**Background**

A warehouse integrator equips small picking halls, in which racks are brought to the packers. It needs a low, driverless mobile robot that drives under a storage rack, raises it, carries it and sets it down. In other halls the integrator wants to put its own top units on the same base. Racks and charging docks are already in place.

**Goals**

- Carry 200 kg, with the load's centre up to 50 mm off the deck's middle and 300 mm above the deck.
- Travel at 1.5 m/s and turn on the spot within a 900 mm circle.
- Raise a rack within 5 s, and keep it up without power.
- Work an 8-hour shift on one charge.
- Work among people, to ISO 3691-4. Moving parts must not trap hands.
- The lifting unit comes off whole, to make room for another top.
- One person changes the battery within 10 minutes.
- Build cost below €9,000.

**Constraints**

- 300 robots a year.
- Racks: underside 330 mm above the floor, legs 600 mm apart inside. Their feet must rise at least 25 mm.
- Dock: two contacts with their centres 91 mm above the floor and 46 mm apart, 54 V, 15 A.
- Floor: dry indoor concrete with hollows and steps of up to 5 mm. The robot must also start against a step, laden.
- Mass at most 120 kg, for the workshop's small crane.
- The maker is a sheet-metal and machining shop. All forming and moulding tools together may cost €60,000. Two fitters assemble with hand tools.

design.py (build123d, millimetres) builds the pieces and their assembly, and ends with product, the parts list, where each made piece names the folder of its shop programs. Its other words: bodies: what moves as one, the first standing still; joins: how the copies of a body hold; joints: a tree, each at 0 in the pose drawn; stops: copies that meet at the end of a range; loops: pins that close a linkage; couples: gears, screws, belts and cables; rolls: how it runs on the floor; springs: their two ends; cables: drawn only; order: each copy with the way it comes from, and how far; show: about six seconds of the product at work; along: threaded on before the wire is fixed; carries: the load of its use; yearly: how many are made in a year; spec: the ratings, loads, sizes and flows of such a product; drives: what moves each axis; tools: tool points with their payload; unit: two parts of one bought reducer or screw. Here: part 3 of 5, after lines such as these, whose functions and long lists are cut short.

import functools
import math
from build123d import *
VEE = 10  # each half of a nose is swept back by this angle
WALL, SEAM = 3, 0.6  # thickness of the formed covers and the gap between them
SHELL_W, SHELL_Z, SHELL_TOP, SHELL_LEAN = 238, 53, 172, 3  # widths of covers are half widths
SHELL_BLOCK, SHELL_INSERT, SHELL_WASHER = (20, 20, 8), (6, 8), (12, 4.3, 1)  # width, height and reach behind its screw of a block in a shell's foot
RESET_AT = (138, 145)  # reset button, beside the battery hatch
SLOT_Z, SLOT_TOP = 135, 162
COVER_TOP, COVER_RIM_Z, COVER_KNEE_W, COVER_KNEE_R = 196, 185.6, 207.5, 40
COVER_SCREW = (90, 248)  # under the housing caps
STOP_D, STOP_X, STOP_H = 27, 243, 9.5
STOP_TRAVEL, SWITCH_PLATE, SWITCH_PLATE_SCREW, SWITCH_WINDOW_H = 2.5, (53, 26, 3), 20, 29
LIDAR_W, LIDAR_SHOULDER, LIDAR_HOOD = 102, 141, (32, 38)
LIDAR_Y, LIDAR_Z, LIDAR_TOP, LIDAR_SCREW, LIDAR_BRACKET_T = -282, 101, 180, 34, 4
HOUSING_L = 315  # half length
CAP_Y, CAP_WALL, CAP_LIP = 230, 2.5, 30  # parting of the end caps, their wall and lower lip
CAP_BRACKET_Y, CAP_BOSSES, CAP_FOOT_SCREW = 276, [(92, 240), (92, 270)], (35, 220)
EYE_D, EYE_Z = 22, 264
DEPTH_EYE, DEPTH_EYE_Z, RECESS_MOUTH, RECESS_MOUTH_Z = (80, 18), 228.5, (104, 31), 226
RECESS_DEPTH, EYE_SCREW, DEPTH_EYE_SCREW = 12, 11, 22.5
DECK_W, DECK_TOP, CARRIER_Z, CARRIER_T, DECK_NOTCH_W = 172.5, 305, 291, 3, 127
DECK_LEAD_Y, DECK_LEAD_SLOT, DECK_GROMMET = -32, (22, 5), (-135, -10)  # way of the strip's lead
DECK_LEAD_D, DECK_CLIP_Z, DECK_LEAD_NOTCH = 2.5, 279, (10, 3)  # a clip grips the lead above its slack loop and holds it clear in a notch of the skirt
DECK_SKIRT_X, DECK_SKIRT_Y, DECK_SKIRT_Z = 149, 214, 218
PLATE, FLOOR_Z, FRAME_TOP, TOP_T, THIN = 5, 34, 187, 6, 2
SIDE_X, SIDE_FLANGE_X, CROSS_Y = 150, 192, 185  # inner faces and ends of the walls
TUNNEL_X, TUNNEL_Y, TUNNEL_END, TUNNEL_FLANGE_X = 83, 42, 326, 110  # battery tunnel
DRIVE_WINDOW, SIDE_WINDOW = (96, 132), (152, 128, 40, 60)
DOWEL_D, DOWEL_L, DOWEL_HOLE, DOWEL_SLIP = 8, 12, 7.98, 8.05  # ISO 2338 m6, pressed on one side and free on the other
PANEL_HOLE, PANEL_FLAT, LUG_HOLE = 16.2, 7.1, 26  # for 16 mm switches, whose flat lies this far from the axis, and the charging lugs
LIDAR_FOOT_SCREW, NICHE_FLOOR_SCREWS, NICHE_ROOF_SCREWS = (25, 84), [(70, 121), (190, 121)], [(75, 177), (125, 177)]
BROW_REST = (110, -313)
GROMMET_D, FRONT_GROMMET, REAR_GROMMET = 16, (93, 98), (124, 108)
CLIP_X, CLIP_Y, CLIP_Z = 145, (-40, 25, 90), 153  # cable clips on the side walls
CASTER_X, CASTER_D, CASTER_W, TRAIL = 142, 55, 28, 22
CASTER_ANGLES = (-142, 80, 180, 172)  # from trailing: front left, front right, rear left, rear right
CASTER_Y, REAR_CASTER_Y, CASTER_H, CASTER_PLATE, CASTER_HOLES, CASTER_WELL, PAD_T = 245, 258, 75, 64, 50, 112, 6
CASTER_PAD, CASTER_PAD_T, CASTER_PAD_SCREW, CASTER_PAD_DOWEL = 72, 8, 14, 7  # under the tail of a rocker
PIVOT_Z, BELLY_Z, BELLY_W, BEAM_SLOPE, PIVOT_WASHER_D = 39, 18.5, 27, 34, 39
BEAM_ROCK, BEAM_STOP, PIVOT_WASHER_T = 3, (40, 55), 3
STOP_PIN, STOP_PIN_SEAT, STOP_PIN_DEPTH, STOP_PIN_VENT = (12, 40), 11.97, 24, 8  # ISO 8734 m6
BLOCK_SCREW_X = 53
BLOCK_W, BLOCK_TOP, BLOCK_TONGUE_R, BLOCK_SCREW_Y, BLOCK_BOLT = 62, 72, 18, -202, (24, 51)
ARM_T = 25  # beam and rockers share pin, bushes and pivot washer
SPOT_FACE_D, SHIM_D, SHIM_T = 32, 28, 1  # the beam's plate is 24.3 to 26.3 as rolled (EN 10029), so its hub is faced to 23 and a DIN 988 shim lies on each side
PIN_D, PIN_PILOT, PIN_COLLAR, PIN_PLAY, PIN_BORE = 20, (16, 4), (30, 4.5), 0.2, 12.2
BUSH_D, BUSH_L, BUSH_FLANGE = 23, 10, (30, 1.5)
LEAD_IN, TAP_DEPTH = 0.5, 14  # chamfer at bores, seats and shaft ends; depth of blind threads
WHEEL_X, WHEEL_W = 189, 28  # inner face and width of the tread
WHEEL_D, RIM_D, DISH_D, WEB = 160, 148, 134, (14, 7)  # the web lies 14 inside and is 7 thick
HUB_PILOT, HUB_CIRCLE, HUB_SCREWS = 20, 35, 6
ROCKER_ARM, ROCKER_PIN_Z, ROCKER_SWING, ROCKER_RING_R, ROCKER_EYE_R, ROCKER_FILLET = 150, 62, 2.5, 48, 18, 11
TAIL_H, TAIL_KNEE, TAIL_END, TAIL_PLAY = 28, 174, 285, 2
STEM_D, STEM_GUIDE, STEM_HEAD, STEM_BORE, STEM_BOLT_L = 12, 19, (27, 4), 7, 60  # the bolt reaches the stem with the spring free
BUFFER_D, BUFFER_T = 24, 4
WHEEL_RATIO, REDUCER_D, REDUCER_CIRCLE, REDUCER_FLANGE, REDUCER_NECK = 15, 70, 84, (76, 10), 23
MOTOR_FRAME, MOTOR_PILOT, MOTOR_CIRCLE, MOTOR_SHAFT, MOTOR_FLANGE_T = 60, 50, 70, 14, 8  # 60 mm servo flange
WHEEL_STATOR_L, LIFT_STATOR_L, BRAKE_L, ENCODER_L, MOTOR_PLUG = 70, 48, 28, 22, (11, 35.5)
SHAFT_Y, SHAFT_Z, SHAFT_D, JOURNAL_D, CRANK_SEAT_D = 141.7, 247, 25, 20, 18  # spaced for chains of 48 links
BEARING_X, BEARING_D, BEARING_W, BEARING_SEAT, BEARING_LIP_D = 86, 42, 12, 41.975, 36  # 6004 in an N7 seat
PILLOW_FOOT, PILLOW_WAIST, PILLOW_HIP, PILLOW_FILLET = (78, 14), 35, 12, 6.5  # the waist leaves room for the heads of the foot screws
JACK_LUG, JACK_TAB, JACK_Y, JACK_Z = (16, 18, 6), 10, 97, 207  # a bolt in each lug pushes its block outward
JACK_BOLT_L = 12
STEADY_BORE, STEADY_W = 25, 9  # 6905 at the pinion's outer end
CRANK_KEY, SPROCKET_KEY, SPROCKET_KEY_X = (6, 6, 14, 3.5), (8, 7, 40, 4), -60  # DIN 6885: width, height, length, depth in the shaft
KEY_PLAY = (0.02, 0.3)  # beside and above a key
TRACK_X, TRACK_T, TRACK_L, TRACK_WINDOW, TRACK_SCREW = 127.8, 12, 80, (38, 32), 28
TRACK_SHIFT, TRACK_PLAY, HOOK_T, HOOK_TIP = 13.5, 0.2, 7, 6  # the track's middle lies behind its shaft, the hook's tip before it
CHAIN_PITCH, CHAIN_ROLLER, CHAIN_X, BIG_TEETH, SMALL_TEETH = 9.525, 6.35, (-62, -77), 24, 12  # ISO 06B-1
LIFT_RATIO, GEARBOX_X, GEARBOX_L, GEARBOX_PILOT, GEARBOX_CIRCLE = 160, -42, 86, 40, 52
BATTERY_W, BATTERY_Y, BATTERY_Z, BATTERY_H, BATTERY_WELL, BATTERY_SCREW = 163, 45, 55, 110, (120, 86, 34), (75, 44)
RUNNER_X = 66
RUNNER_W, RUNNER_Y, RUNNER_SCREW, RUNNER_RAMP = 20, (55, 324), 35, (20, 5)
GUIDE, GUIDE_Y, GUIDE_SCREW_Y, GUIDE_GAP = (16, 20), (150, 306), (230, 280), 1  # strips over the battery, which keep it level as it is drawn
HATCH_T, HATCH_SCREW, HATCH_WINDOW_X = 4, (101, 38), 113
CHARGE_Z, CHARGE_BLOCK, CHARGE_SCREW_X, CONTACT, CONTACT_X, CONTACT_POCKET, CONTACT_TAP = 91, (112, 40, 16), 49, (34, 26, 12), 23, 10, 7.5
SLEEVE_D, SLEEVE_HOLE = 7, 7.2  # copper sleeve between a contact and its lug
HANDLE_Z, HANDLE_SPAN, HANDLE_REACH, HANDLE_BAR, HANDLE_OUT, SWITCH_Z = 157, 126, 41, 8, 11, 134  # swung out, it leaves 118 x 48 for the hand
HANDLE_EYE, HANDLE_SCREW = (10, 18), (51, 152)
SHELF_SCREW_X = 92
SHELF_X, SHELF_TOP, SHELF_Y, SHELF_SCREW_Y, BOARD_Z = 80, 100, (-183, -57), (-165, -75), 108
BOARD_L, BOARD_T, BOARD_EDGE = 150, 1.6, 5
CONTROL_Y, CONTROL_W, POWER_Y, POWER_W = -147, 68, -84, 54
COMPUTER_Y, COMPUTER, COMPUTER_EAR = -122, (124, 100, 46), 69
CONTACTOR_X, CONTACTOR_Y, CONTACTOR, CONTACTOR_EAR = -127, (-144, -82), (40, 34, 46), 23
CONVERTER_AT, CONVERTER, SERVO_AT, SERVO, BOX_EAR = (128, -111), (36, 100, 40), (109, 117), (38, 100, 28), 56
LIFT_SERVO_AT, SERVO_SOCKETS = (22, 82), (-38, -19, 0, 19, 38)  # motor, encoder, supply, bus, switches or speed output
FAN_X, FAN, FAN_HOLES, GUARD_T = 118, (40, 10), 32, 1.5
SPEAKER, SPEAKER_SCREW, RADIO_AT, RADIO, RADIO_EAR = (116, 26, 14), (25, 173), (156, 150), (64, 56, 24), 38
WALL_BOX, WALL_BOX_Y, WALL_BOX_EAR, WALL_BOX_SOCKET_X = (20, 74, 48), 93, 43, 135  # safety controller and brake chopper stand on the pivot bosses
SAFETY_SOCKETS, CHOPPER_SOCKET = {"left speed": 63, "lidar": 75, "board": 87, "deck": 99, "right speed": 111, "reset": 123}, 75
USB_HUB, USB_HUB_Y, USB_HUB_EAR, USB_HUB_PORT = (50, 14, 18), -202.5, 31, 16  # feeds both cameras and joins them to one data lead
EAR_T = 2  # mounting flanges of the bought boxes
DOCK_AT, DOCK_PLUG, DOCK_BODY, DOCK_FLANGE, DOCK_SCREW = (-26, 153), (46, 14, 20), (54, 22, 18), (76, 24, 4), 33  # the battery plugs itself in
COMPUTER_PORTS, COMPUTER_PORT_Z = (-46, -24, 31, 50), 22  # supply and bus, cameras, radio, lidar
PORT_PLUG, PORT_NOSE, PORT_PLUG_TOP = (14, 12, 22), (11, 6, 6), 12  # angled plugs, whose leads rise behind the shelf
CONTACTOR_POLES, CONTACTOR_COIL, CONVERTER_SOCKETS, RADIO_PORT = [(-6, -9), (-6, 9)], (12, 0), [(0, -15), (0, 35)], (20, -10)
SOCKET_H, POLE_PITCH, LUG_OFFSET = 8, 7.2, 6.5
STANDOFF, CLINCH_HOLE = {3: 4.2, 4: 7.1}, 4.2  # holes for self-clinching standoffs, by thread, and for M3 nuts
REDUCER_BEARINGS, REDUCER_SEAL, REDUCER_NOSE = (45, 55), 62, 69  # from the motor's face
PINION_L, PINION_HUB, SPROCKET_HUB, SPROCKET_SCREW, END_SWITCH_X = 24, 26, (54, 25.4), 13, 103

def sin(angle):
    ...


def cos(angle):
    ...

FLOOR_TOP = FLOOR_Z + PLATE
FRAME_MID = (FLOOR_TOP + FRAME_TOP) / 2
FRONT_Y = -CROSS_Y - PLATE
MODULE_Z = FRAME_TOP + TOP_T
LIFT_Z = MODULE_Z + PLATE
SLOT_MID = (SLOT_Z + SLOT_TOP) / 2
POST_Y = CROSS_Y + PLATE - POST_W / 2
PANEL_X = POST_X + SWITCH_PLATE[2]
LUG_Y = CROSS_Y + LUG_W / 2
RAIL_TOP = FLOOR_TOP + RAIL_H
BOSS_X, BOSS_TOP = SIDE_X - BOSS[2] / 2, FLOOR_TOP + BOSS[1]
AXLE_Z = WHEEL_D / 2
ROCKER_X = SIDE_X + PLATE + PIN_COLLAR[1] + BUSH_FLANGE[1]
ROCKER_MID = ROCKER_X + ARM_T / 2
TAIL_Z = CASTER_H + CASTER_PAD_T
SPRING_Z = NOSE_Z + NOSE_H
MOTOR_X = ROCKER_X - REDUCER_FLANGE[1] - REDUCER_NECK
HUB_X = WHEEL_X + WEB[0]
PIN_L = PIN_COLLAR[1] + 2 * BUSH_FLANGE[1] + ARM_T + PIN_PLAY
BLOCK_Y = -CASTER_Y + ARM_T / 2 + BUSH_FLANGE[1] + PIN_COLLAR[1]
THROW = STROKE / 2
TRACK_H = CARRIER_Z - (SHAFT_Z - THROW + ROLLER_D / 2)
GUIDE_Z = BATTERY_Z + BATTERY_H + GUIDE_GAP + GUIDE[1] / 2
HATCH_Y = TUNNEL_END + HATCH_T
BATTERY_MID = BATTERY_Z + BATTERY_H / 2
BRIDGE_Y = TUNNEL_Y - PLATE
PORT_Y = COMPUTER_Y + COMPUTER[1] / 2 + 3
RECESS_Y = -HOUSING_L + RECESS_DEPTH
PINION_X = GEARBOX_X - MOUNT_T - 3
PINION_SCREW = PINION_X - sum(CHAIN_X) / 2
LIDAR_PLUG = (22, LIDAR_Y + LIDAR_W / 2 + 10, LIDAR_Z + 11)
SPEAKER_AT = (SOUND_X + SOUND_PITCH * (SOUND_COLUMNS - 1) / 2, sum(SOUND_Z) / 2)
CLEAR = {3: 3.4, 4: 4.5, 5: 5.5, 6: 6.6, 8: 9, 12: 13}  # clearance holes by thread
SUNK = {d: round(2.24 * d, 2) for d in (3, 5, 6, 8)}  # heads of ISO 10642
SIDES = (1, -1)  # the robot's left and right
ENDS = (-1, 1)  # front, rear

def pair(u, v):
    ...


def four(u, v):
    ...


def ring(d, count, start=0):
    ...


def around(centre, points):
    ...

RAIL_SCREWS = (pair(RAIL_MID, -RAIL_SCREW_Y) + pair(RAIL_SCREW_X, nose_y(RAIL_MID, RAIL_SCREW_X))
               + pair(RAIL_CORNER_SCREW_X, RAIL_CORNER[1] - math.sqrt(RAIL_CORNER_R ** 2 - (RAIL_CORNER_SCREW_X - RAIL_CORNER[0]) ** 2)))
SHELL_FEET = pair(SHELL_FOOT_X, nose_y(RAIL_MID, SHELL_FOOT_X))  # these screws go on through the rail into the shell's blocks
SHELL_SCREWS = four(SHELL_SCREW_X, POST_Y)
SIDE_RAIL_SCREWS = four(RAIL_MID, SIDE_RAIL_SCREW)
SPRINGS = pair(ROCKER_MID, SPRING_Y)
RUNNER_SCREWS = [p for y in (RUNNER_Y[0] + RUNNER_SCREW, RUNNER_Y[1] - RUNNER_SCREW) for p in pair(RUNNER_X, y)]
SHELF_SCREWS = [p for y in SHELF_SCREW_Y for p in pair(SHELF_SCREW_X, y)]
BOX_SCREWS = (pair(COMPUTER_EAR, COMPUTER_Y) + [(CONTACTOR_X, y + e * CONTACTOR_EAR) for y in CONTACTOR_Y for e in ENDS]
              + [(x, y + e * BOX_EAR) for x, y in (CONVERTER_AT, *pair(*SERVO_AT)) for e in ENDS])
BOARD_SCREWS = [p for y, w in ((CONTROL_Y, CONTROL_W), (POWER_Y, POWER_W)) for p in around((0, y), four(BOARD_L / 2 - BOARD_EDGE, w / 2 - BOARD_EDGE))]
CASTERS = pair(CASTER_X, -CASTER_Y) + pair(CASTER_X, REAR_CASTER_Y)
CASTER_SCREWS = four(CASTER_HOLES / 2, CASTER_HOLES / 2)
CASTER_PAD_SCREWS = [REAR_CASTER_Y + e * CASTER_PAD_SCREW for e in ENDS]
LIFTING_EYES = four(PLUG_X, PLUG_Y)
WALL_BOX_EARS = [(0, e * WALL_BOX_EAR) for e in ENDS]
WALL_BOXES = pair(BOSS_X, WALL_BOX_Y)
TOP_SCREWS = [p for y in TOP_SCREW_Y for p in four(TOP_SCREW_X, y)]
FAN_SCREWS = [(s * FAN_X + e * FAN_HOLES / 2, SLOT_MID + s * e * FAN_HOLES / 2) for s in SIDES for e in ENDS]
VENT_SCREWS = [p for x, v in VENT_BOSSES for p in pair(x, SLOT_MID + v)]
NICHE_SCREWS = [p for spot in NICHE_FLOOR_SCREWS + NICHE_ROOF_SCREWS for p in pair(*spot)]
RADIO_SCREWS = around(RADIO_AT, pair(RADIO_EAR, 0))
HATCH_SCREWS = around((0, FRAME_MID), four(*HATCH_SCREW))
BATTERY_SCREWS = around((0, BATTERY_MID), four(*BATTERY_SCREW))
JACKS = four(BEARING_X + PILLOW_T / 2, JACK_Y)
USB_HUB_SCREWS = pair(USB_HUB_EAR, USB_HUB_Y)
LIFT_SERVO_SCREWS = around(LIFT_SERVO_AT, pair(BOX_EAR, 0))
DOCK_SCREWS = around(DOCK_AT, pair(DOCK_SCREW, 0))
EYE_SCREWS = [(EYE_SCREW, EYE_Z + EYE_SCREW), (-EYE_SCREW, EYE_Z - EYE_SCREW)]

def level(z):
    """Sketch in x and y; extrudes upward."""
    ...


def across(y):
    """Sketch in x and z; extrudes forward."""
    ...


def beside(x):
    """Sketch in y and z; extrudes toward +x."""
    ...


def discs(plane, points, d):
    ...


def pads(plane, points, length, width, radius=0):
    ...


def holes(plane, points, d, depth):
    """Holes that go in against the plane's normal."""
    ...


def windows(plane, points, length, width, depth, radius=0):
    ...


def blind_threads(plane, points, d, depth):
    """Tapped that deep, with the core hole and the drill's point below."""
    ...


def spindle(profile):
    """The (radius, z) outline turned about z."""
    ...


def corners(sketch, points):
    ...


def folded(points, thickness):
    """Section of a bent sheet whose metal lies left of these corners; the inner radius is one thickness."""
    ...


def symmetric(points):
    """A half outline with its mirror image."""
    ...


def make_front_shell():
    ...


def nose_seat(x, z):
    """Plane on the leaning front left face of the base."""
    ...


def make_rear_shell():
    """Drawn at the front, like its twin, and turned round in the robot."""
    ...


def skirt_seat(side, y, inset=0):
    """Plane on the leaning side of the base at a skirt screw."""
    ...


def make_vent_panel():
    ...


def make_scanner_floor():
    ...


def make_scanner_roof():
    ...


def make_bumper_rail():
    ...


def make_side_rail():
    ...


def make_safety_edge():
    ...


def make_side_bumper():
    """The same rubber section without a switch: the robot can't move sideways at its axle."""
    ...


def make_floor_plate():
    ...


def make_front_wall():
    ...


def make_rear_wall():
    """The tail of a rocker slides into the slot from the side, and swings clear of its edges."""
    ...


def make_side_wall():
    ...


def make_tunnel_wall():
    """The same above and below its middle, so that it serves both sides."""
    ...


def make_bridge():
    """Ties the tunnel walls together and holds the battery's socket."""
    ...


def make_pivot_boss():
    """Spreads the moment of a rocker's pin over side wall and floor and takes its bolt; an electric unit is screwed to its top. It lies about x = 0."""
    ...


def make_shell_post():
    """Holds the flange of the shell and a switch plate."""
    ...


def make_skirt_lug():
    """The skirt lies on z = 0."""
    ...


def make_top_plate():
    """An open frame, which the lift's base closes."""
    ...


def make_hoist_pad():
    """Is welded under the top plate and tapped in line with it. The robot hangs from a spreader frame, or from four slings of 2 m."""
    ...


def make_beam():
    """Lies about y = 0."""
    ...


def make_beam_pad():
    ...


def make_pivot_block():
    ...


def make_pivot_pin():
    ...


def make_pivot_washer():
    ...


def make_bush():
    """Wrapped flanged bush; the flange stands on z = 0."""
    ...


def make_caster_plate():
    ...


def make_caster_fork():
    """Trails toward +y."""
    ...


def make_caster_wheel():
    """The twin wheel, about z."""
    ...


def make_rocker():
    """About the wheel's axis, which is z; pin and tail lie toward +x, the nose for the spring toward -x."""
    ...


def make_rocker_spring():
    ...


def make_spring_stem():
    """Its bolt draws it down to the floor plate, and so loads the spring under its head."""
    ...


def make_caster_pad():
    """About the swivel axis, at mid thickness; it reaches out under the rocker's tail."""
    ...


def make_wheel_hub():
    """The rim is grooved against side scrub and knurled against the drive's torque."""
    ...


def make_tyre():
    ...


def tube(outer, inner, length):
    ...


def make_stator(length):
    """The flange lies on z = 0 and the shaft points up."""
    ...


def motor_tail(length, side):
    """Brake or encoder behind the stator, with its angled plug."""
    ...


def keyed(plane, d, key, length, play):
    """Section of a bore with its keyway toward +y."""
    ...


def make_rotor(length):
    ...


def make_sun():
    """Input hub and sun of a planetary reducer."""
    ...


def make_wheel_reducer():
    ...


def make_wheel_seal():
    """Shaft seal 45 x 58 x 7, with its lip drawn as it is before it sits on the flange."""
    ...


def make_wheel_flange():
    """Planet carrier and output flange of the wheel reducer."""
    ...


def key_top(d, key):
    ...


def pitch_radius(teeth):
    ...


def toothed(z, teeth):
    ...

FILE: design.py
def make_sprocket():
    with BuildPart() as sprocket:
        extrude(toothed(0, BIG_TEETH), amount=2.6, both=True)
        extrude(discs(level(0), [(0, 0)], SPROCKET_HUB[0]), amount=SPROCKET_HUB[1])
        extrude(keyed(level(-3), SHAFT_D, SPROCKET_KEY[0], key_top(SHAFT_D, SPROCKET_KEY) + KEY_PLAY[1], KEY_PLAY[0]), amount=SPROCKET_HUB[1] + 3, mode=Mode.SUBTRACT)
        holes(across(0), [(0, SPROCKET_SCREW)], 6, SPROCKET_HUB[0] / 2)
    return sprocket.part


def make_pinion():
    """Its hub runs on into a bearing, which takes most of the chains' pull off the gearbox."""
    hub, journal, end = PINION_HUB / 2, STEADY_BORE / 2, PINION_X + BEARING_X + BEARING_W
    with BuildPart() as pinion:
        add(spindle([(0, 0), (hub, 0), (hub, end - STEADY_W), (journal, end - STEADY_W), (journal, end - LEAD_IN), (journal - LEAD_IN, end), (0, end)]))
        for x in CHAIN_X:
            extrude(toothed(PINION_X - x, SMALL_TEETH), amount=2.6, both=True)
        extrude(keyed(level(0), MOTOR_SHAFT, 5, 9.1, KEY_PLAY[0]), amount=end, mode=Mode.SUBTRACT)
        holes(across(0), [(0, PINION_SCREW)], 4, 14)
    return pinion.part

def make_chain():
    """Round the pinion at the origin and the sprocket toward +x."""
    small, big = pitch_radius(SMALL_TEETH), pitch_radius(BIG_TEETH)
    upper = [(-small * cos(a), small * sin(a)) for a in range(0, 90, 360 // SMALL_TEETH)]
    upper += [(SHAFT_Y * k / 15, small + (big - small) * k / 15) for k in range(15)]
    upper += [(SHAFT_Y + big * sin(a), big * cos(a)) for a in range(0, 91, 360 // BIG_TEETH)]
    pins = upper + [(u, -v) for u, v in upper[-2:0:-1]]
    links = list(zip(pins, pins[1:] + pins[:1]))
    with BuildPart() as chain:
        for first, z in ((0, 2.9), (1, 4.2)):
            with BuildSketch(level(z), level(-z - 1.3)):
                for a, b in links[first::2]:
                    SlotCenterPoint(((a[0] + b[0]) / 2, (a[1] + b[1]) / 2), b, 8.2)
            extrude(amount=1.3)
        extrude(discs(level(0), pins, CHAIN_ROLLER), amount=2.9, both=True)
    return chain.part


def make_end_switch():
    """M8 inductive switch; it senses at z = 0."""
    return spindle([(0, 0), (3.5, 0), (4, -0.5), (4, -28), (3, -28), (3, -32), (0, -32)])


# ================================================================ Electrics
def make_shelf():
    foot, middle, length = SHELF_SCREW_X + 11, sum(SHELF_Y) / 2, SHELF_Y[1] - SHELF_Y[0]
    with BuildPart() as shelf:
        with BuildSketch(across(SHELF_Y[1])):
            add(folded(symmetric([(foot, FLOOR_TOP + THIN), (SHELF_X, FLOOR_TOP + THIN), (SHELF_X, SHELF_TOP)]), THIN))
        extrude(amount=length)
        windows(beside(SHELF_X), [(middle, (FLOOR_TOP + SHELF_TOP) / 2)], length - 40, 30, 2 * SHELF_X, 6)
        holes(level(SHELF_TOP), BOARD_SCREWS, STANDOFF[3], THIN)
        holes(level(FLOOR_TOP + THIN), SHELF_SCREWS, CLEAR[5], THIN)
    return shelf.part


def bare_board(width):
    with BuildPart() as board:
        extrude(pads(level(0), [(0, 0)], BOARD_L, width), amount=BOARD_T)
        holes(level(BOARD_T), four(BOARD_L / 2 - BOARD_EDGE, width / 2 - BOARD_EDGE), 3.2, BOARD_T)
    return board.part


def make_control_board():
    return bare_board(CONTROL_W)


def make_power_board():
    return bare_board(POWER_W)


def make_lidar_bracket():
    with BuildPart() as bracket:
        with BuildSketch(beside(0)):
            add(folded([(FRONT_Y, BLOCK_TOP + 2), (FRONT_Y, LIDAR_Z), (LIDAR_Y - LIDAR_SCREW - 10, LIDAR_Z)], LIDAR_BRACKET_T))
        extrude(amount=LIDAR_SCREW + 10, both=True)
        holes(level(LIDAR_Z), around((0, LIDAR_Y), four(LIDAR_SCREW, LIDAR_SCREW)), CLEAR[5], LIDAR_BRACKET_T)
        holes(across(FRONT_Y - LIDAR_BRACKET_T), pair(*LIDAR_FOOT_SCREW), CLEAR[5], LIDAR_BRACKET_T)
    return bracket.part


def make_lidar():
    with BuildPart() as lidar:
        extrude(pads(level(LIDAR_Z), [(0, 0)], LIDAR_W, LIDAR_W, 12), amount=LIDAR_SHOULDER - LIDAR_Z)
        fillet(lidar.edges().group_by(Axis.Z)[-1], 4)
        with BuildSketch(Plane.XZ):
            with BuildLine():
                ThreePointArc((LIDAR_HOOD[0], LIDAR_SHOULDER), (LIDAR_HOOD[1] - 2, SLOT_MID + 2), (LIDAR_HOOD[1], SLOT_TOP))
                Polyline((LIDAR_HOOD[1], SLOT_TOP), (LIDAR_HOOD[1], LIDAR_TOP - 3), (LIDAR_HOOD[1] - 3, LIDAR_TOP), (0, LIDAR_TOP), (0, LIDAR_SHOULDER), (LIDAR_HOOD[0], LIDAR_SHOULDER))
            make_face()
        revolve(axis=Axis.Z)
        extrude(pads(level(LIDAR_Z + 2), [(0, LIDAR_W / 2 + 8)], 2 * LIDAR_PLUG[0], 22, 2), amount=18)
        holes(level(LIDAR_Z), four(LIDAR_SCREW, LIDAR_SCREW), 5, -9)
    return lidar.part


def flanged_box(size, ears, sockets=(), socket=(14, 10)):
    """A bought box on a flange with two screw holes, with sockets on its lid."""
    with BuildPart(mode=Mode.PRIVATE) as box:
        extrude(pads(level(0), [(0, 0)], *size[:2], 3), amount=size[2])
        extrude(pads(level(0), [(0, 0)], max(2 * abs(ears[0][0]) + 12, size[0] - 8), max(2 * abs(ears[0][1]) + 12, size[1] - 8), 3), amount=EAR_T)
        holes(level(EAR_T), ears, CLEAR[4], EAR_T)
        if sockets:
            extrude(pads(level(size[2]), sockets, *socket, 1), amount=SOCKET_H)
    return box.part


def make_computer():
    with BuildPart() as computer:
        add(flanged_box(COMPUTER, pair(COMPUTER_EAR, 0)))
        windows(level(COMPUTER[2]), [(8 * k, 0) for k in range(-6, 7)], 5, COMPUTER[1], 10)
        extrude(pads(across(COMPUTER[1] / 2), [(x, COMPUTER_PORT_Z) for x in COMPUTER_PORTS], 15, 12, 1), amount=-3)
        extrude(pads(across(COMPUTER[1] / 2 + 3), [(x, COMPUTER_PORT_Z) for x in COMPUTER_PORTS], *PORT_NOSE[:2], 1), amount=PORT_NOSE[2], mode=Mode.SUBTRACT)
    return computer.part


def make_port_plug():
    """Its shoulder lies on z = 0, and its lead leaves toward +y."""
    width, height, length = PORT_PLUG
    with BuildPart() as plug:
        extrude(pads(level(0), [(0, 0)], width, height, 2), amount=length)
        extrude(pads(level(0), [(0, 0)], *PORT_NOSE[:2], 1), amount=-PORT_NOSE[2])
        extrude(discs(across(0), [(0, length - 5)], 8), amount=-PORT_PLUG_TOP)
    return plug.part


def make_usb_hub():
    with BuildPart() as hub:
        add(flanged_box(USB_HUB, pair(USB_HUB_EAR, 0), pair(USB_HUB_PORT, 0), (13, 8)))
        extrude(pads(across(-USB_HUB[1] / 2), pair(USB_HUB_PORT, USB_HUB[2] / 2), 13, 8, 1), amount=3)
    return hub.part


def wall_box(side, sockets):
    """A bought box that stands against that side wall, with its sockets on top."""
    return flanged_box(WALL_BOX, WALL_BOX_EARS, [(side * (WALL_BOX_SOCKET_X - BOSS_X), y - WALL_BOX_Y) for y in sockets], (9, 10))


def make_safety_controller():
    return wall_box(-1, SAFETY_SOCKETS.values())


def make_brake_chopper():
    """Its resistor lies against the wall, which takes the heat."""
    with BuildPart() as chopper:
        add(wall_box(1, [CHOPPER_SOCKET]))
        windows(beside(-WALL_BOX[0] / 2), [(0, WALL_BOX[2] / 2 + 8 * k - 4) for k in range(-1, 3)], WALL_BOX[1], 4, -3)
    return chopper.part


def make_servo_drive():
    with BuildPart() as drive:
        add(flanged_box(SERVO, [(0, BOX_EAR), (0, -BOX_EAR)], [(0, y) for y in SERVO_SOCKETS], (18, 11)))
        windows(level(SERVO[2]), pair(13.5, 0), 4, SERVO[1], 8)
    return drive.part


def make_contactor():
    with BuildPart() as contactor:
        add(flanged_box(CONTACTOR, [(0, CONTACTOR_EAR), (0, -CONTACTOR_EAR)], [CONTACTOR_COIL], (8, 10)))
        extrude(discs(level(CONTACTOR[2]), CONTACTOR_POLES, 11), amount=SOCKET_H)
    return contactor.part


def make_converter():
    with BuildPart() as converter:
        add(flanged_box(CONVERTER, [(0, BOX_EAR), (0, -BOX_EAR)], CONVERTER_SOCKETS))
        windows(level(CONVERTER[2]), pair(12, 0), 4, CONVERTER[1], 10)
    return converter.part


def make_radio():
    with BuildPart() as radio:
        add(flanged_box(RADIO, pair(RADIO_EAR, 0)))
        for x in (-20, 20):  # antennas
            add(Pos(x, 8, RADIO[2]) * spindle([(0, 0), (5, 0), (5, 14), (4, 16), (3.5, 58), (2.5, 60), (0, 60)]))
        extrude(pads(level(RADIO[2]), [RADIO_PORT], 15, 13, 1), amount=3)
    return radio.part


def make_fan():
    with BuildPart() as fan:
        extrude(pads(level(0), [(0, 0)], FAN[0], FAN[0], 3), amount=FAN[1])
        holes(level(FAN[1]), [(0, 0)], FAN[0] - 3, FAN[1])
        holes(level(FAN[1]), four(FAN_HOLES / 2, FAN_HOLES / 2), CLEAR[3], FAN[1])
        extrude(discs(level(0), [(0, 0)], 18), amount=FAN[1] - 1)
        with BuildSketch():
            Rectangle(FAN[0], 2)
            Rectangle(2, FAN[0])
        extrude(amount=1.5)
        with BuildSketch(level(3)):
            with PolarLocations(12.5, 7):
                Rectangle(9, 5, rotation=25)
        extrude(amount=5)
    return fan.part


def make_fan_guard():
    with BuildPart() as guard:
        with BuildSketch():
            RectangleRounded(FAN[0], FAN[0], 3)
            for d, mode in ((37, Mode.SUBTRACT), (27, Mode.ADD), (24, Mode.SUBTRACT), (14, Mode.ADD)):
                Circle(d / 2, mode=mode)
            Rectangle(FAN[0], 1.5)
            Rectangle(1.5, FAN[0])
        extrude(amount=GUARD_T)
        holes(level(GUARD_T), four(FAN_HOLES / 2, FAN_HOLES / 2), CLEAR[3], GUARD_T)
    return guard.part


def make_speaker():
    face = across(-CROSS_Y)
    with BuildPart() as speaker:
        extrude(pads(face, [SPEAKER_AT], *SPEAKER[:2], 4), amount=-SPEAKER[2])
        extrude(pads(face, pair(SPEAKER_SCREW[0], SPEAKER_SCREW[1] - 3), 10, 16, 3), amount=-EAR_T)
        windows(face, [SPEAKER_AT], SPEAKER[0] - 6, SPEAKER[1] - 8, 3, 4)
        holes(face, pair(*SPEAKER_SCREW), CLEAR[3], EAR_T)
    return speaker.part


def make_grommet():
    """For a wall from z = 0 to its thickness."""
    r = GROMMET_D / 2
    return spindle([(5, -1.5), (r + 2, -1.5), (r + 2, 0), (r, 0), (r, PLATE), (r + 0.8, PLATE), (r - 0.5, PLATE + 2), (5, PLATE + 2)])


def make_window_grommet():
    """Lines a window of a side wall that lies from z = 0 to its thickness."""
    length, height = SIDE_WINDOW[2:]
    with BuildPart() as grommet:
        for z, thickness, lip in ((-1.5, 1.5, 0.8), (0, PLATE, 0), (PLATE, 1.5, 2)):
            extrude(pads(level(z), [(0, 0)], length + 2 * lip, height + 2 * lip, 8 + lip), amount=thickness)
        windows(level(PLATE + 1.5), [(0, 0)], length - 3, height - 3, PLATE + 3, 6.5)
    return grommet.part


def make_cable_clip():
    """Its eye lies along x at the origin, and its pad on the wall toward +z."""
    wall = SIDE_X - CLIP_X
    with BuildPart() as clip:
        extrude(pads(level(wall), [(0, 0)], 20, 20, 2), amount=-2)
        extrude(pads(level(0), [(0, 0)], 10, 4), amount=wall)
        extrude(discs(beside(-5), [(0, 0)], 9), amount=10)
        holes(beside(5), [(0, 0)], 6.2, 10)
    return clip.part


def make_lead_clip():
    """Its eye lies along x at the origin, and its pad on the deck's skirt toward +z."""
    wall = DECK_SKIRT_X - THIN + DECK_GROMMET[0]
    with BuildPart() as clip:
        extrude(pads(level(wall), [(0, 0)], 16, 16, 2), amount=-2)
        extrude(pads(level(0), [(0, 0)], 8, 3), amount=wall)
        extrude(discs(beside(-4), [(0, 0)], 6), amount=8)
        holes(beside(4), [(0, 0)], DECK_LEAD_D, 8)
    return clip.part


def make_battery_socket():
    face = across(BRIDGE_Y)
    with BuildPart() as socket:
        extrude(pads(face, [DOCK_AT], *DOCK_FLANGE[:2], 3), amount=DOCK_FLANGE[2])
        extrude(pads(face, [DOCK_AT], *DOCK_BODY[:2], 3), amount=DOCK_BODY[2])
        windows(face, [DOCK_AT], DOCK_PLUG[0] + 0.4, DOCK_PLUG[1] + 0.4, BATTERY_Y - BRIDGE_Y - DOCK_PLUG[2] - 1, 3)
        holes(face, DOCK_SCREWS, CLEAR[5], -DOCK_FLANGE[2])
    return socket.part


def make_battery():
    rear = across(TUNNEL_END)
    with BuildPart() as battery:
        extrude(pads(rear, [(0, BATTERY_MID)], BATTERY_W, BATTERY_H, 3), amount=TUNNEL_END - BATTERY_Y)
        chamfer(battery.edges().group_by(Axis.Y)[0], 2)
        windows(rear, [(0, BATTERY_MID + 3)], *BATTERY_WELL[:2], -BATTERY_WELL[2], 5)
        extrude(pads(across(TUNNEL_END - BATTERY_WELL[2]), pair(CONTACT_X, CHARGE_Z + LUG_OFFSET) + [(0, SWITCH_Z)], 14, 12, 1), amount=-3)
        extrude(pads(across(BATTERY_Y), [DOCK_AT], *DOCK_PLUG[:2], 3), amount=DOCK_PLUG[2])
        chamfer(battery.edges().group_by(Axis.Y)[0], 2)
        holes(rear, BATTERY_SCREWS, 5, -10)
    return battery.part


def make_battery_runner():
    """Its ramp starts below the bumper rail, on which the battery is first laid."""
    (front, rear), (length, drop) = RUNNER_Y, RUNNER_RAMP
    with BuildPart() as runner:
        with BuildSketch(beside(0)):
            Polygon((front, FLOOR_TOP), (rear, FLOOR_TOP), (rear, BATTERY_Z - drop), (rear - length, BATTERY_Z), (front, BATTERY_Z), align=None)
        extrude(amount=RUNNER_W / 2, both=True)
        holes(level(BATTERY_Z), [(0, y) for x, y in RUNNER_SCREWS[::2]], 5, BATTERY_Z - FLOOR_TOP)
    return runner.part


def make_battery_guide():
    """About x = 0 and z = 0; the mitre leads the battery in."""
    (width, height), (front, rear) = GUIDE, GUIDE_Y
    with BuildPart() as guide:
        with BuildSketch(beside(0)):
            Polygon((front, -height / 2), (rear - height / 2, -height / 2), (rear + height / 2, height / 2), (front, height / 2), align=None)
        extrude(amount=width / 2, both=True)
        holes(beside(width / 2), [(y, 0) for y in GUIDE_SCREW_Y], 5, width)
    return guide.part


def make_hatch():
    """Front of the battery drawer."""
    face = across(TUNNEL_END)
    with BuildPart() as hatch:
        extrude(pads(face, [(0, BATTERY_MID)], 2 * TUNNEL_FLANGE_X, BATTERY_H, 4), amount=-HATCH_T)
        holes(face, HATCH_SCREWS + BATTERY_SCREWS, CLEAR[5], HATCH_T)
        holes(face, pair(CONTACT_X, CHARGE_Z), LUG_HOLE, HATCH_T)
        holes(face, [(0, SWITCH_Z)], PANEL_HOLE, HATCH_T)
        holes(face, pair(*HANDLE_SCREW), CLEAR[4], HATCH_T)
        holes(face, pair(CHARGE_SCREW_X, CHARGE_Z), 4, HATCH_T)
    return hatch.part


def make_charge_block():
    top = level(CHARGE_BLOCK[2])
    with BuildPart() as block:
        extrude(pads(level(0), [(0, 0)], *CHARGE_BLOCK[:2], 6), amount=CHARGE_BLOCK[2])
        windows(top, pair(CONTACT_X, 0), CONTACT[0] + 0.3, CONTACT[1] + 0.3, CONTACT_POCKET, 4.5)
        holes(top, pair(CONTACT_X, 0), SLEEVE_HOLE, CHARGE_BLOCK[2])
        holes(top, pair(CHARGE_SCREW_X, 0), CLEAR[4], CHARGE_BLOCK[2])
    return block.part


def make_charge_contact():
    with BuildPart() as contact:
        extrude(pads(level(0), [(0, 0)], *CONTACT[:2], 5), amount=CONTACT[2])
        chamfer(contact.edges().group_by(Axis.Z)[-1], 1)
        blind_threads(Plane.XY.reverse(), [(0, 0)], 4, CONTACT_TAP)
    return contact.part


def make_ring_terminal():
    with BuildPart() as terminal:
        extrude(pads(level(0), [(0, 1.5)], 9, 12, 4), amount=0.8)
        extrude(discs(level(0), [(0, LUG_OFFSET)], 5), amount=12)
        holes(level(0.8), [(0, 0)], 4.3, 0.8)
    return terminal.part


def make_handle():
    """The bail of the folding handle; it hangs from its axis, x, toward -y."""
    start = HANDLE_SCREW[0] - HANDLE_EYE[0] / 2 + 1
    with BuildPart() as handle:
        with BuildLine():
            FilletPolyline(*symmetric([(start, 0), (HANDLE_SPAN / 2, 0), (HANDLE_SPAN / 2, -HANDLE_REACH)]), radius=6)
        sweep(discs(beside(start), [(0, 0)], HANDLE_BAR))
    return handle.part


def make_handle_base():
    """Lies on z = 0, with the bail's axis over y = 0."""
    (width, height), x = HANDLE_EYE, HANDLE_SCREW[0]
    with BuildPart() as base:
        extrude(pads(level(0), [(0, -1)], 2 * x, height), amount=EAR_T)
        extrude(pads(level(0), pair(x, -1), width, height), amount=HANDLE_OUT + HANDLE_BAR / 2 + 2)
        fillet(base.edges().filter_by(Axis.X).group_by(Axis.Z)[-1], 5)
        holes(beside(x + width / 2), [(0, HANDLE_OUT)], HANDLE_BAR + 0.1, 2 * x + width)
        holes(level(0), pair(x, HANDLE_SCREW[1] - HANDLE_Z), 4, -6.5)
    return base.part


def keyed_barrel(profile):
    """A 16 mm panel part with the flat on its thread; the panel's face is z = 0."""
    with BuildPart(mode=Mode.PRIVATE) as barrel:
        add(spindle(profile))
        windows(level(0), [(0, PANEL_FLAT - 0.1 + PANEL_HOLE / 2)], PANEL_HOLE, PANEL_HOLE, 30)
    return barrel.part


PUSH_BUTTON = [(0, -20), (6.9, -20), (6.9, -12), (8, -12), (8, 0), (9.5, 0), (9, 2), (6.5, 2), (6.5, 1), (6, 1), (6, 2.5), (0, 2.5)]


def make_release_switch():
    with BuildPart() as switch:
        add(keyed_barrel(PUSH_BUTTON))
        windows(level(2.5), [(0, 0)], 1.5, 7, 10)  # keyway
    return switch.part


def make_service_socket():
    return keyed_barrel([(0, -20), (6.5, -20), (6.5, -12), (8, -12), (8, 0), (9.5, 0), (9, 2), (2.8, 2), (2.8, -8), (1, -8), (1, 0), (0, 0)])


def make_power_switch():
    """16 mm panel switch; the panel's face is z = 0."""
    return spindle(PUSH_BUTTON)


def make_reset_button():
    return spindle(PUSH_BUTTON)


def make_stop_switch():
    """16 mm emergency stop with two opening contacts; the panel's face is z = 0."""
    collar = STOP_X - STOP_H - STOP_TRAVEL - PANEL_X
    return keyed_barrel([(0, -24), (6.9, -24), (6.9, -12), (8, -12), (8, 0), (11, 0), (11, collar), (5.05, collar), (5.05, 0), (6.05, 0), (6.05, -6), (0, -6)])


def make_stop_button():
    face, back, r = STOP_X - PANEL_X, STOP_X - STOP_H - PANEL_X, STOP_D / 2
    with BuildPart() as button:
        with BuildSketch(Plane.XZ) as section:
            Polygon((0, -2), (6, -2), (6, 0), (5, 0), (5, back), (r - 0.3, back), (r - 0.3, face - 5.6), (r - 0.9, face - 5), (r, face - 4.4), (r, face), (0, face), align=None)
            fillet(corners(section, [(r, face)]), 2)
        revolve(axis=Axis.Z)
    return button.part


def make_round_camera():
    """Its back lies on z = 0."""
    tip, r = HOUSING_L - CAP_BRACKET_Y, EYE_D / 2
    with BuildPart() as camera:
        extrude(pads(level(0), [(0, 0)], 30, 30, 3), amount=20)
        add(spindle([(0, 20), (r, 20), (r, tip - 0.5), (r - 0.5, tip), (r - 2, tip), (r - 3, tip - 2), (r - 3, tip - 4), (0, tip - 4)]))
        holes(level(0), around((0, -EYE_Z), EYE_SCREWS), 3, -6)
    return camera.part


def make_lens():
    with BuildPart() as lens:
        extrude(discs(level(0), [(0, 0)], EYE_D - 6), amount=3.4)
        fillet(lens.edges().group_by(Axis.Z)[-1], 2.5)
    return lens.part


def make_depth_camera():
    face = -RECESS_Y - CAP_BRACKET_Y
    with BuildPart() as camera:
        with BuildSketch():
            SlotOverall(90, 25)
        extrude(amount=face - CAP_WALL - 0.5)
        with BuildSketch():
            SlotOverall(*DEPTH_EYE)
        extrude(amount=face + 1)
        holes(level(face + 1), [(-11.5, 0)], 9, 0.5)
        holes(level(face + 1), [(-30, 0), (18, 0), (31, 0)], 4, 0.5)
        holes(level(0), pair(DEPTH_EYE_SCREW, 0), 3, -6)
    return camera.part


# ================================================================ Standard parts
KEY_SIZE = {3: 2.5, 4: 3, 5: 4, 6: 5, 8: 6}


def hex_prism(z, across_flats, height, mode=Mode.ADD):
    with BuildSketch(level(z), mode=Mode.PRIVATE) as section:
        RegularPolygon(across_flats / 2, 6, major_radius=False)
    extrude(section.sketch, amount=height, mode=mode)


def shank(d, length):
    tip = min(0.12 * d, 0.6)
    return [(0, -length), (d / 2 - tip, -length), (d / 2, tip - length)]


@functools.cache
def cap_screw(d, length):
    head = {3: 5.5, 4: 7, 5: 8.5, 6: 10, 8: 13}[d] / 2
    with BuildPart() as screw:
        add(spindle(shank(d, length) + [(d / 2, 0), (head, 0), (head, 0.9 * d), (0.9 * head, d), (0, d)]))
        hex_prism(d, KEY_SIZE[d], -0.55 * d, Mode.SUBTRACT)
    return screw.part


@functools.cache
def button_screw(d, length):
    head, height = {3: 5.7, 4: 7.6, 5: 9.5, 6: 10.5, 8: 14}[d] / 2, 0.55 * d
    with BuildPart() as screw:
        with BuildSketch(Plane.XZ):
            with BuildLine():
                Polyline((0.45 * head, height), (0, height), *shank(d, length), (d / 2, 0), (head, 0), (head, 0.15 * height))
                RadiusArc((head, 0.15 * height), (0.45 * head, height), -1.2 * head)
            make_face()
        revolve(axis=Axis.Z)
        hex_prism(height, 0.6 * d, -0.6 * height, Mode.SUBTRACT)
    return screw.part


@functools.cache
def sunk_screw(d, length):
    with BuildPart() as screw:
        add(spindle(shank(d, length) + [(d / 2, -0.62 * d), (SUNK[d] / 2, 0), (0, 0)]))
        hex_prism(0, 0.63 * d, -0.44 * d, Mode.SUBTRACT)
    return screw.part


def set_screw(d, length):
    with BuildPart() as screw:
        add(spindle(shank(d, length) + [(d / 2, 0), (0, 0)]))
        hex_prism(0, d / 2, -0.39 * length, Mode.SUBTRACT)
    return screw.part


@functools.cache
def tapping_screw(d, length):
    return spindle([(0, -length), (0.1 * d, -length), (d / 2, 0.8 * d - length), (d / 2, 0), (0.95 * d, 0), (0.95 * d, 0.48 * d), (0.62 * d, 0.83 * d), (0, 0.83 * d)])


def hex_head(across_flats, height):
    flat, corner, edge = across_flats / 2, across_flats * 0.58, across_flats * 0.06
    with BuildPart(mode=Mode.PRIVATE) as head:
        hex_prism(0, across_flats, height)
        add(spindle([(0, 0), (flat, 0), (corner, edge), (corner, height - edge), (flat, height), (0, height)]), mode=Mode.INTERSECT)
    return head.part


def hex_bolt(d, length, across_flats, height):
    with BuildPart() as bolt:
        add(hex_head(across_flats, height))
        add(spindle(shank(d, length) + [(d / 2, 0), (0, 0)]))
    return bolt.part


def nut(d, across_flats, height, collar=0):
    with BuildPart() as body:
        add(hex_head(across_flats, height))
        if collar:
            add(spindle([(0, height), (0.47 * across_flats, height), (0.4 * across_flats, height + collar), (0, height + collar)]))
        Hole(d / 2)
    return body.part


def clinch_nut():
    """M3; its body stands on z = 0 and its shank lies in the sheet."""
    return spindle([(1.5, -0.9), (CLINCH_HOLE / 2, -0.9), (CLINCH_HOLE / 2, 0), (3.15, 0), (3.15, 1.5), (1.5, 1.5)])


def insert(d, outer, length):
    """Heat-set; its mouth lies on z = 0."""
    return spindle([(d / 2, -length), (outer / 2, -length), (outer / 2, 0), (d / 2, 0)])


def dowel(d, length):
    return spindle([(0, 0), (0.4 * d, 0), (d / 2, 0.1 * d), (d / 2, length - 0.1 * d), (0.4 * d, length), (0, length)])


# ================================================================ Places
HERE, TURNED, OVER = Location(), Rot(0, 0, 180), Rot(180, 0, 0)


def on(plane, points):
    """Places whose z is the plane's normal."""
    return [plane.location * Pos(u, v) for u, v in points]


def under(plane, points):
    return [place * OVER for place in on(plane, points)]


def outward(side, x, y, z):
    """At x from the middle on that side, with z pointing out and y up."""
    return Plane((side * x, y, z), x_dir=(0, side, 0), z_dir=(side, 0, 0)).location


def rearward(x, y, z):
    return Plane((x, y, z), x_dir=(-1, 0, 0), z_dir=(0, 1, 0)).location


def up(places, z):
    return [place * Pos(0, 0, z) for place in places]


def each(places, others):
    return [place * other for place in places for other in others]


BOTH_ENDS = [HERE, TURNED]
AXLES = [outward(s, 0, 0, AXLE_Z) for s in SIDES]
MOTORS = up(AXLES, MOTOR_X)
ROCKER_PINS = [outward(s, SIDE_X + PLATE, ROCKER_ARM, ROCKER_PIN_Z) for s in SIDES]
BEAM_PIN = across(BLOCK_Y).location * Pos(0, PIVOT_Z)
PINS = ROCKER_PINS + [BEAM_PIN]
BUSHES = [Pos(0, 0, PIN_COLLAR[1] + BUSH_FLANGE[1]) * OVER, Pos(0, 0, PIN_COLLAR[1] + BUSH_FLANGE[1] + ARM_T)]
BEAM_BUSHES = [BEAM_PIN * bush * Pos(0, 0, -SHIM_T) for bush in BUSHES]
SWIVELS = [Pos(x, y) * Rot(0, 0, angle) for (x, y), angle in zip(CASTERS, CASTER_ANGLES)]
POSTS = [Pos(0, e * POST_Y) * turn for e in ENDS for turn in (HERE, TURNED)]
PANELS = [outward(s, PANEL_X, e * POST_Y, SLOT_MID) for e in ENDS for s in SIDES]
*STOPS, RELEASE_SWITCH, SERVICE_SOCKET = PANELS
SKIRT_SEATS = [skirt_seat(s, e * LUG_Y).location for s in SIDES for e in ENDS]
SHELL_BLOCKS = each(BOTH_ENDS, [Pos(x, y, RAIL_TOP) * Rot(0, 0, math.copysign(VEE, x)) for x, y in SHELL_FEET])
RESET_BUTTON = TURNED * nose_seat(*RESET_AT).location
HANDLE = rearward(0, HATCH_Y, HANDLE_Z)
PORT_PLUGS = [rearward(x, PORT_Y, FLOOR_TOP + COMPUTER_PORT_Z) for x in COMPUTER_PORTS]
POWER_SWITCH = rearward(0, HATCH_Y, SWITCH_Z)
CONTACTS = [rearward(s * CONTACT_X, HATCH_Y, CHARGE_Z) for s in SIDES]
SHAFTS = [Pos(0, e * SHAFT_Y, SHAFT_Z) for e in ENDS]
SHAFT_ENDS = [outward(s, 0, e * SHAFT_Y, SHAFT_Z) for e in ENDS for s in SIDES]
ROLLERS = each(SHAFT_ENDS, [Pos(0, -THROW)])
SPROCKETS = [outward(1, x, e * SHAFT_Y, SHAFT_Z) for x, e in zip(CHAIN_X, ENDS)]
LIFT_MOTOR = Plane((GEARBOX_X + GEARBOX_L, 0, SHAFT_Z), x_dir=(0, 0, 1), z_dir=(-1, 0, 0)).location
PINION = LIFT_MOTOR * Pos(0, 0, GEARBOX_L + GEARBOX_X - PINION_X)
STEADY = outward(-1, BEARING_X, 0, SHAFT_Z)
TRACKS = [outward(1, x, e * SHAFT_Y + TRACK_SHIFT, CARRIER_Z - TRACK_H) for e in ENDS for x in (TRACK_X, -TRACK_X - TRACK_T)]
JACK_BOLTS = [Pos(x, math.copysign(SHAFT_Y - PILLOW_FOOT[0] / 2 - JACK_BOLT_L, y), JACK_Z) * Rot(math.copysign(90, y), 0, 0) for x, y in JACKS]
END_SWITCHES = [SHAFT_ENDS[2] * Pos(0, e * THROW, END_SWITCH_X) for e in ENDS]
SERVOS = on(level(FLOOR_TOP), pair(*SERVO_AT)) + [Pos(*LIFT_SERVO_AT, LIFT_Z) * Rot(0, 0, 90)]
CONTACTORS = on(level(FLOOR_TOP), [(CONTACTOR_X, y) for y in CONTACTOR_Y])
RADIO_PLACE = rearward(RADIO_AT[0], CROSS_Y + PLATE, RADIO_AT[1])
FANS = [rearward(s * FAN_X, -CROSS_Y, SLOT_MID) for s in SIDES]
CLIPS = [outward(1, CLIP_X, y, CLIP_Z) for y in CLIP_Y[1:]] + [outward(-1, CLIP_X, y, CLIP_Z) for y in CLIP_Y]
LEAD_CLIP = outward(-1, -DECK_GROMMET[0], DECK_LEAD_Y, DECK_CLIP_Z) * Rot(0, 0, 90)
CAMERA_BACK = across(-CAP_BRACKET_Y)

if __name__ == "__main__":
    def put(piece, places):
        return [place * piece for place in places]

    assembly = Compound(children=[
        HERE * make_floor_plate(),  # Floor plate-1
        HERE * make_front_wall(),  # Front wall-1
        *put(make_rear_wall(), each([Pos(0, CROSS_Y + PLATE / 2)], BOTH_ENDS)),  # Rear wall
        *put(make_side_wall(), BOTH_ENDS),  # Side wall
        *put(make_tunnel_wall(), [Pos(0, 0, FRAME_MID) * Rot(0, turn, 0) for turn in (0, 180)]),  # Tunnel wall
        HERE * make_bridge(),  # Bridge-1
        *put(make_pivot_boss(), on(level(0), pair(BOSS_X, 0))),  # Pivot boss
        *put(make_shell_post(), POSTS),  # Shell post
        *put(make_skirt_lug(), up(SKIRT_SEATS, -WALL)),  # Skirt lug
        HERE * make_top_plate(),  # Top plate-1

        *put(make_hoist_pad(), under(level(FRAME_TOP), LIFTING_EYES)),  # Hoist pad
        *put(sunk_screw(5, 12), on(level(MODULE_Z), TOP_SCREWS)),  # Top screw
        *put(make_bumper_rail(), BOTH_ENDS),  # Bumper rail
        *put(make_safety_edge(), BOTH_ENDS),  # Safety edge
        *put(make_side_rail(), BOTH_ENDS),  # Side rail
        *put(make_side_bumper(), BOTH_ENDS),  # Side bumper
        *put(button_screw(5, 16), each(BOTH_ENDS, under(level(FLOOR_Z), RAIL_SCREWS)) + under(level(FLOOR_Z), SIDE_RAIL_SCREWS)),  # Rail screw

        Pos(0, -CASTER_Y) * make_beam(),  # Beam-1
        *put(make_beam_pad(), on(level(CASTER_H), CASTERS[:2])),  # Beam pad
        HERE * make_pivot_block(),  # Pivot block-1
        *put(dowel(*STOP_PIN), on(across(BLOCK_Y + STOP_PIN_DEPTH), pair(*BEAM_STOP))),  # Stop pin
        *put(cap_screw(5, 45), on(level(BLOCK_TOP), pair(BLOCK_SCREW_X, BLOCK_SCREW_Y))),  # Block screw
        *put(cap_screw(8, 25), under(across(-CROSS_Y), pair(*BLOCK_BOLT))),  # Block bolt
        *put(make_pivot_pin(), PINS),  # Pivot pin
        *put(make_bush(), each(ROCKER_PINS, BUSHES) + BEAM_BUSHES),  # Bush
        *put(tube(SHIM_D, PIN_D + 0.1, SHIM_T), up([BEAM_PIN], PIN_COLLAR[1]) + up([BEAM_PIN], PIN_L - SHIM_T)),  # Shim
        *put(make_pivot_washer(), up(PINS, PIN_L)),  # Pivot washer
        *put(tube(24, 13, 2.5), up(PINS, PIN_L + PIVOT_WASHER_T)),  # Pin washer
        *put(hex_bolt(12, 60, 18, 7.5), up(PINS, PIN_L + PIVOT_WASHER_T + 2.5)),  # Pin bolt
        *put(make_caster_plate(), on(level(0), CASTERS)),  # Caster plate
        *put(make_caster_fork(), SWIVELS),  # Caster fork
        *put(make_caster_wheel(), each(SWIVELS, [outward(1, 0, TRAIL, CASTER_D / 2)])),  # Caster wheel
        *put(button_screw(6, 12), each(on(level(CASTER_H - PAD_T), CASTERS), under(level(0), CASTER_SCREWS))),  # Caster screw

        *put(make_rocker(), [outward(1, x, 0, AXLE_Z) for x in (ROCKER_X, -ROCKER_X - ARM_T)]),  # Rocker
        *put(make_wheel_reducer(), MOTORS),  # Wheel reducer
        *put(make_sun(), MOTORS),  # Wheel sun
        *put(make_wheel_flange(), MOTORS),  # Wheel flange
        *put(tube(58, 45.04, 7), [motor * Pos(0, 0, z) for motor in MOTORS for z in REDUCER_BEARINGS]),  # Wheel bearing
        *put(make_wheel_seal(), up(MOTORS, REDUCER_SEAL)),  # Wheel seal
        *put(cap_screw(5, 35), each(AXLES, on(level(ROCKER_X + ARM_T), ring(REDUCER_CIRCLE, 4, 45)))),  # Reducer screw
        *put(make_stator(WHEEL_STATOR_L), MOTORS),  # Wheel stator
        *put(make_rotor(WHEEL_STATOR_L), MOTORS),  # Wheel rotor
        *put(motor_tail(BRAKE_L, -1), up(MOTORS, -WHEEL_STATOR_L)),  # Wheel brake
        *put(motor_tail(ENCODER_L, 1), up(MOTORS, -WHEEL_STATOR_L - BRAKE_L)),  # Wheel encoder
        *put(cap_screw(5, 16), each(MOTORS + [LIFT_MOTOR], under(level(-MOTOR_FLANGE_T), ring(MOTOR_CIRCLE, 4, 45)))),  # Motor screw
        *put(make_wheel_hub(), up(AXLES, WHEEL_X)),  # Wheel hub
        *put(make_tyre(), up(AXLES, WHEEL_X)),  # Tyre
        *put(cap_screw(6, 16), each(AXLES, on(level(HUB_X + WEB[1]), ring(HUB_CIRCLE, HUB_SCREWS)))),  # Hub screw
        *put(make_caster_pad(), [Pos(*at, CASTER_H + CASTER_PAD_T / 2) * Rot(0, turn, 0) for at, turn in zip(CASTERS[2:], (0, 180))]),  # Caster pad
        *put(dowel(DOWEL_D, DOWEL_L), on(level(TAIL_Z - CASTER_PAD_DOWEL), pair(ROCKER_MID, REAR_CASTER_Y))),  # Pad dowel
        *put(cap_screw(8, 35), on(level(TAIL_Z + TAIL_H), [(s * ROCKER_MID, y) for s in SIDES for y in CASTER_PAD_SCREWS])),  # Pad screw
        *put(make_rocker_spring(), on(level(SPRING_Z), SPRINGS)),  # Rocker spring
        *put(make_spring_stem(), on(level(FLOOR_TOP), SPRINGS)),  # Spring stem
        *put(tube(BUFFER_D, STEM_D, BUFFER_T), on(level(FLOOR_TOP), SPRINGS)),  # Buffer
        *put(hex_bolt(6, STEM_BOLT_L, 10, 4), under(level(FLOOR_Z), SPRINGS)),  # Stem bolt

        HERE * make_battery(),  # Battery-1
        HERE * make_battery_socket(),  # Battery socket-1
        *put(cap_screw(4, 8), on(across(BRIDGE_Y - DOCK_FLANGE[2]), DOCK_SCREWS)),  # Socket screw
        *put(make_battery_runner(), on(level(0), pair(RUNNER_X, 0))),  # Battery runner
        *put(make_battery_guide(), on(level(GUIDE_Z), pair(TUNNEL_X - GUIDE[0] / 2, 0))),  # Battery guide
        *put(button_screw(5, 20), under(level(FLOOR_Z), RUNNER_SCREWS) + [outward(s, TUNNEL_X + PLATE, y, GUIDE_Z) for s in SIDES for y in GUIDE_SCREW_Y]),  # Runner screw
        HERE * make_hatch(),  # Hatch-1
        *put(button_screw(5, 10), under(across(HATCH_Y), BATTERY_SCREWS + HATCH_SCREWS)),  # Hatch screw
        rearward(0, HATCH_Y, CHARGE_Z) * make_charge_block(),  # Charge block-1
        *put(button_screw(4, 20), under(across(HATCH_Y + CHARGE_BLOCK[2]), pair(CHARGE_SCREW_X, CHARGE_Z))),  # Charge screw
        *put(make_charge_contact(), up(CONTACTS, CHARGE_BLOCK[2] - CONTACT_POCKET)),  # Charge contact
        *put(tube(SLEEVE_D, 4.3, CHARGE_BLOCK[2] - CONTACT_POCKET), CONTACTS),  # Contact sleeve
        *put(make_ring_terminal(), each(CONTACTS, [Rot(0, 180, 0)])),  # Ring terminal
        *put(cap_screw(4, 12), each(CONTACTS, [Pos(0, 0, -0.8) * OVER])),  # Contact screw
        HANDLE * make_handle_base(),  # Handle base-1
        HANDLE * Pos(0, 0, HANDLE_OUT) * make_handle(),  # Handle-1
        *put(button_screw(4, 10), on(across(TUNNEL_END), pair(*HANDLE_SCREW))),  # Handle screw
        POWER_SWITCH * make_power_switch(),  # Power switch-1
        *put(nut(16, 19, 3), up(PANELS, -SWITCH_PLATE[2] - 3) + up([POWER_SWITCH], -HATCH_T - 3) + up([RESET_BUTTON], -WALL - 3)),  # Panel nut

        Pos(0, COMPUTER_Y, FLOOR_TOP) * make_computer(),  # Computer-1
        *put(make_port_plug(), PORT_PLUGS),  # Port plug
        *put(make_contactor(), CONTACTORS),  # Contactor
        Pos(*CONVERTER_AT, FLOOR_TOP) * make_converter(),  # Converter-1
        *put(make_servo_drive(), SERVOS),  # Servo drive
        Pos(*WALL_BOXES[1], BOSS_TOP) * make_safety_controller(),  # Safety controller-1
        Pos(*WALL_BOXES[0], BOSS_TOP) * make_brake_chopper(),  # Brake chopper-1
        *put(cap_screw(4, 8), each(on(level(BOSS_TOP + EAR_T), WALL_BOXES), on(level(0), WALL_BOX_EARS))),  # Wall screw
        RADIO_PLACE * make_radio(),  # Radio-1
        Pos(0, USB_HUB_Y, LIFT_Z) * make_usb_hub(),  # USB hub-1
        *put(cap_screw(4, 6), on(level(FLOOR_TOP + EAR_T), BOX_SCREWS) + under(across(CROSS_Y + PLATE + EAR_T), RADIO_SCREWS) + on(level(LIFT_Z + EAR_T), LIFT_SERVO_SCREWS + USB_HUB_SCREWS)),  # Box screw
        HERE * make_shelf(),  # Shelf-1
        *put(cap_screw(5, 12), on(level(FLOOR_TOP + THIN), SHELF_SCREWS)),  # Shelf screw
        *put(tube(STANDOFF[3], 3, BOARD_Z - SHELF_TOP + THIN), on(level(SHELF_TOP - THIN), BOARD_SCREWS)),  # Board standoff
        Pos(0, CONTROL_Y, BOARD_Z) * make_control_board(),  # Control board-1
        Pos(0, POWER_Y, BOARD_Z) * make_power_board(),  # Power board-1
        *put(button_screw(3, 6), on(level(BOARD_Z + BOARD_T), BOARD_SCREWS)),  # Board screw
        *put(make_fan(), FANS),  # Fan
        *put(make_fan_guard(), up(FANS, FAN[1])),  # Fan guard
        *put(cap_screw(3, 16), under(across(FAN[1] + GUARD_T - CROSS_Y), FAN_SCREWS)),  # Fan screw
        HERE * make_speaker(),  # Speaker-1
        *put(button_screw(3, 6), under(across(EAR_T - CROSS_Y), pair(*SPEAKER_SCREW))),  # Speaker screw
        *put(make_grommet(), on(across(-CROSS_Y), pair(*FRONT_GROMMET)) + on(across(CROSS_Y + PLATE), pair(*REAR_GROMMET)) + under(level(LIFT_Z), [DECK_GROMMET])),  # Grommet
        *put(make_window_grommet(), [outward(s, SIDE_X, e * SIDE_WINDOW[0], SIDE_WINDOW[1]) for s in SIDES for e in ENDS]),  # Window grommet
        *put(make_cable_clip(), CLIPS),  # Cable clip
        HERE * make_lidar_bracket(),  # Lidar bracket-1
        *put(cap_screw(5, 10), on(across(FRONT_Y - LIDAR_BRACKET_T), pair(*LIDAR_FOOT_SCREW))),  # Bracket screw
        Pos(0, LIDAR_Y) * make_lidar(),  # Lidar-1
        *put(button_screw(5, 10), under(level(LIDAR_Z - LIDAR_BRACKET_T), around((0, LIDAR_Y), four(LIDAR_SCREW, LIDAR_SCREW)))),  # Lidar screw

        HERE * make_scanner_floor(),  # Scanner floor-1
        HERE * make_scanner_roof(),  # Scanner roof-1
        *put(button_screw(4, 6), on(across(FRONT_Y - THIN), NICHE_SCREWS)),  # Niche screw
        *put(tube(STANDOFF[4], 4, SHELL_TOP - WALL - SLOT_TOP), on(level(SLOT_TOP), pair(*BROW_REST))),  # Brow standoff
        *put(make_vent_panel(), [Pos(0, FRONT_Y, SLOT_MID) * Rot(0, turn, 0) for turn in (0, 180)]),  # Vent panel
        *put(tapping_screw(2.9, 13), under(across(-CROSS_Y), VENT_SCREWS)),  # Vent screw
        HERE * make_front_shell(),  # Front shell-1
        TURNED * make_rear_shell(),  # Rear shell-1
        *put(tube(*SHELL_WASHER), on(level(SHELL_TOP), SHELL_SCREWS) + on(level(COVER_TOP), four(*COVER_SCREW))),  # Shell washer
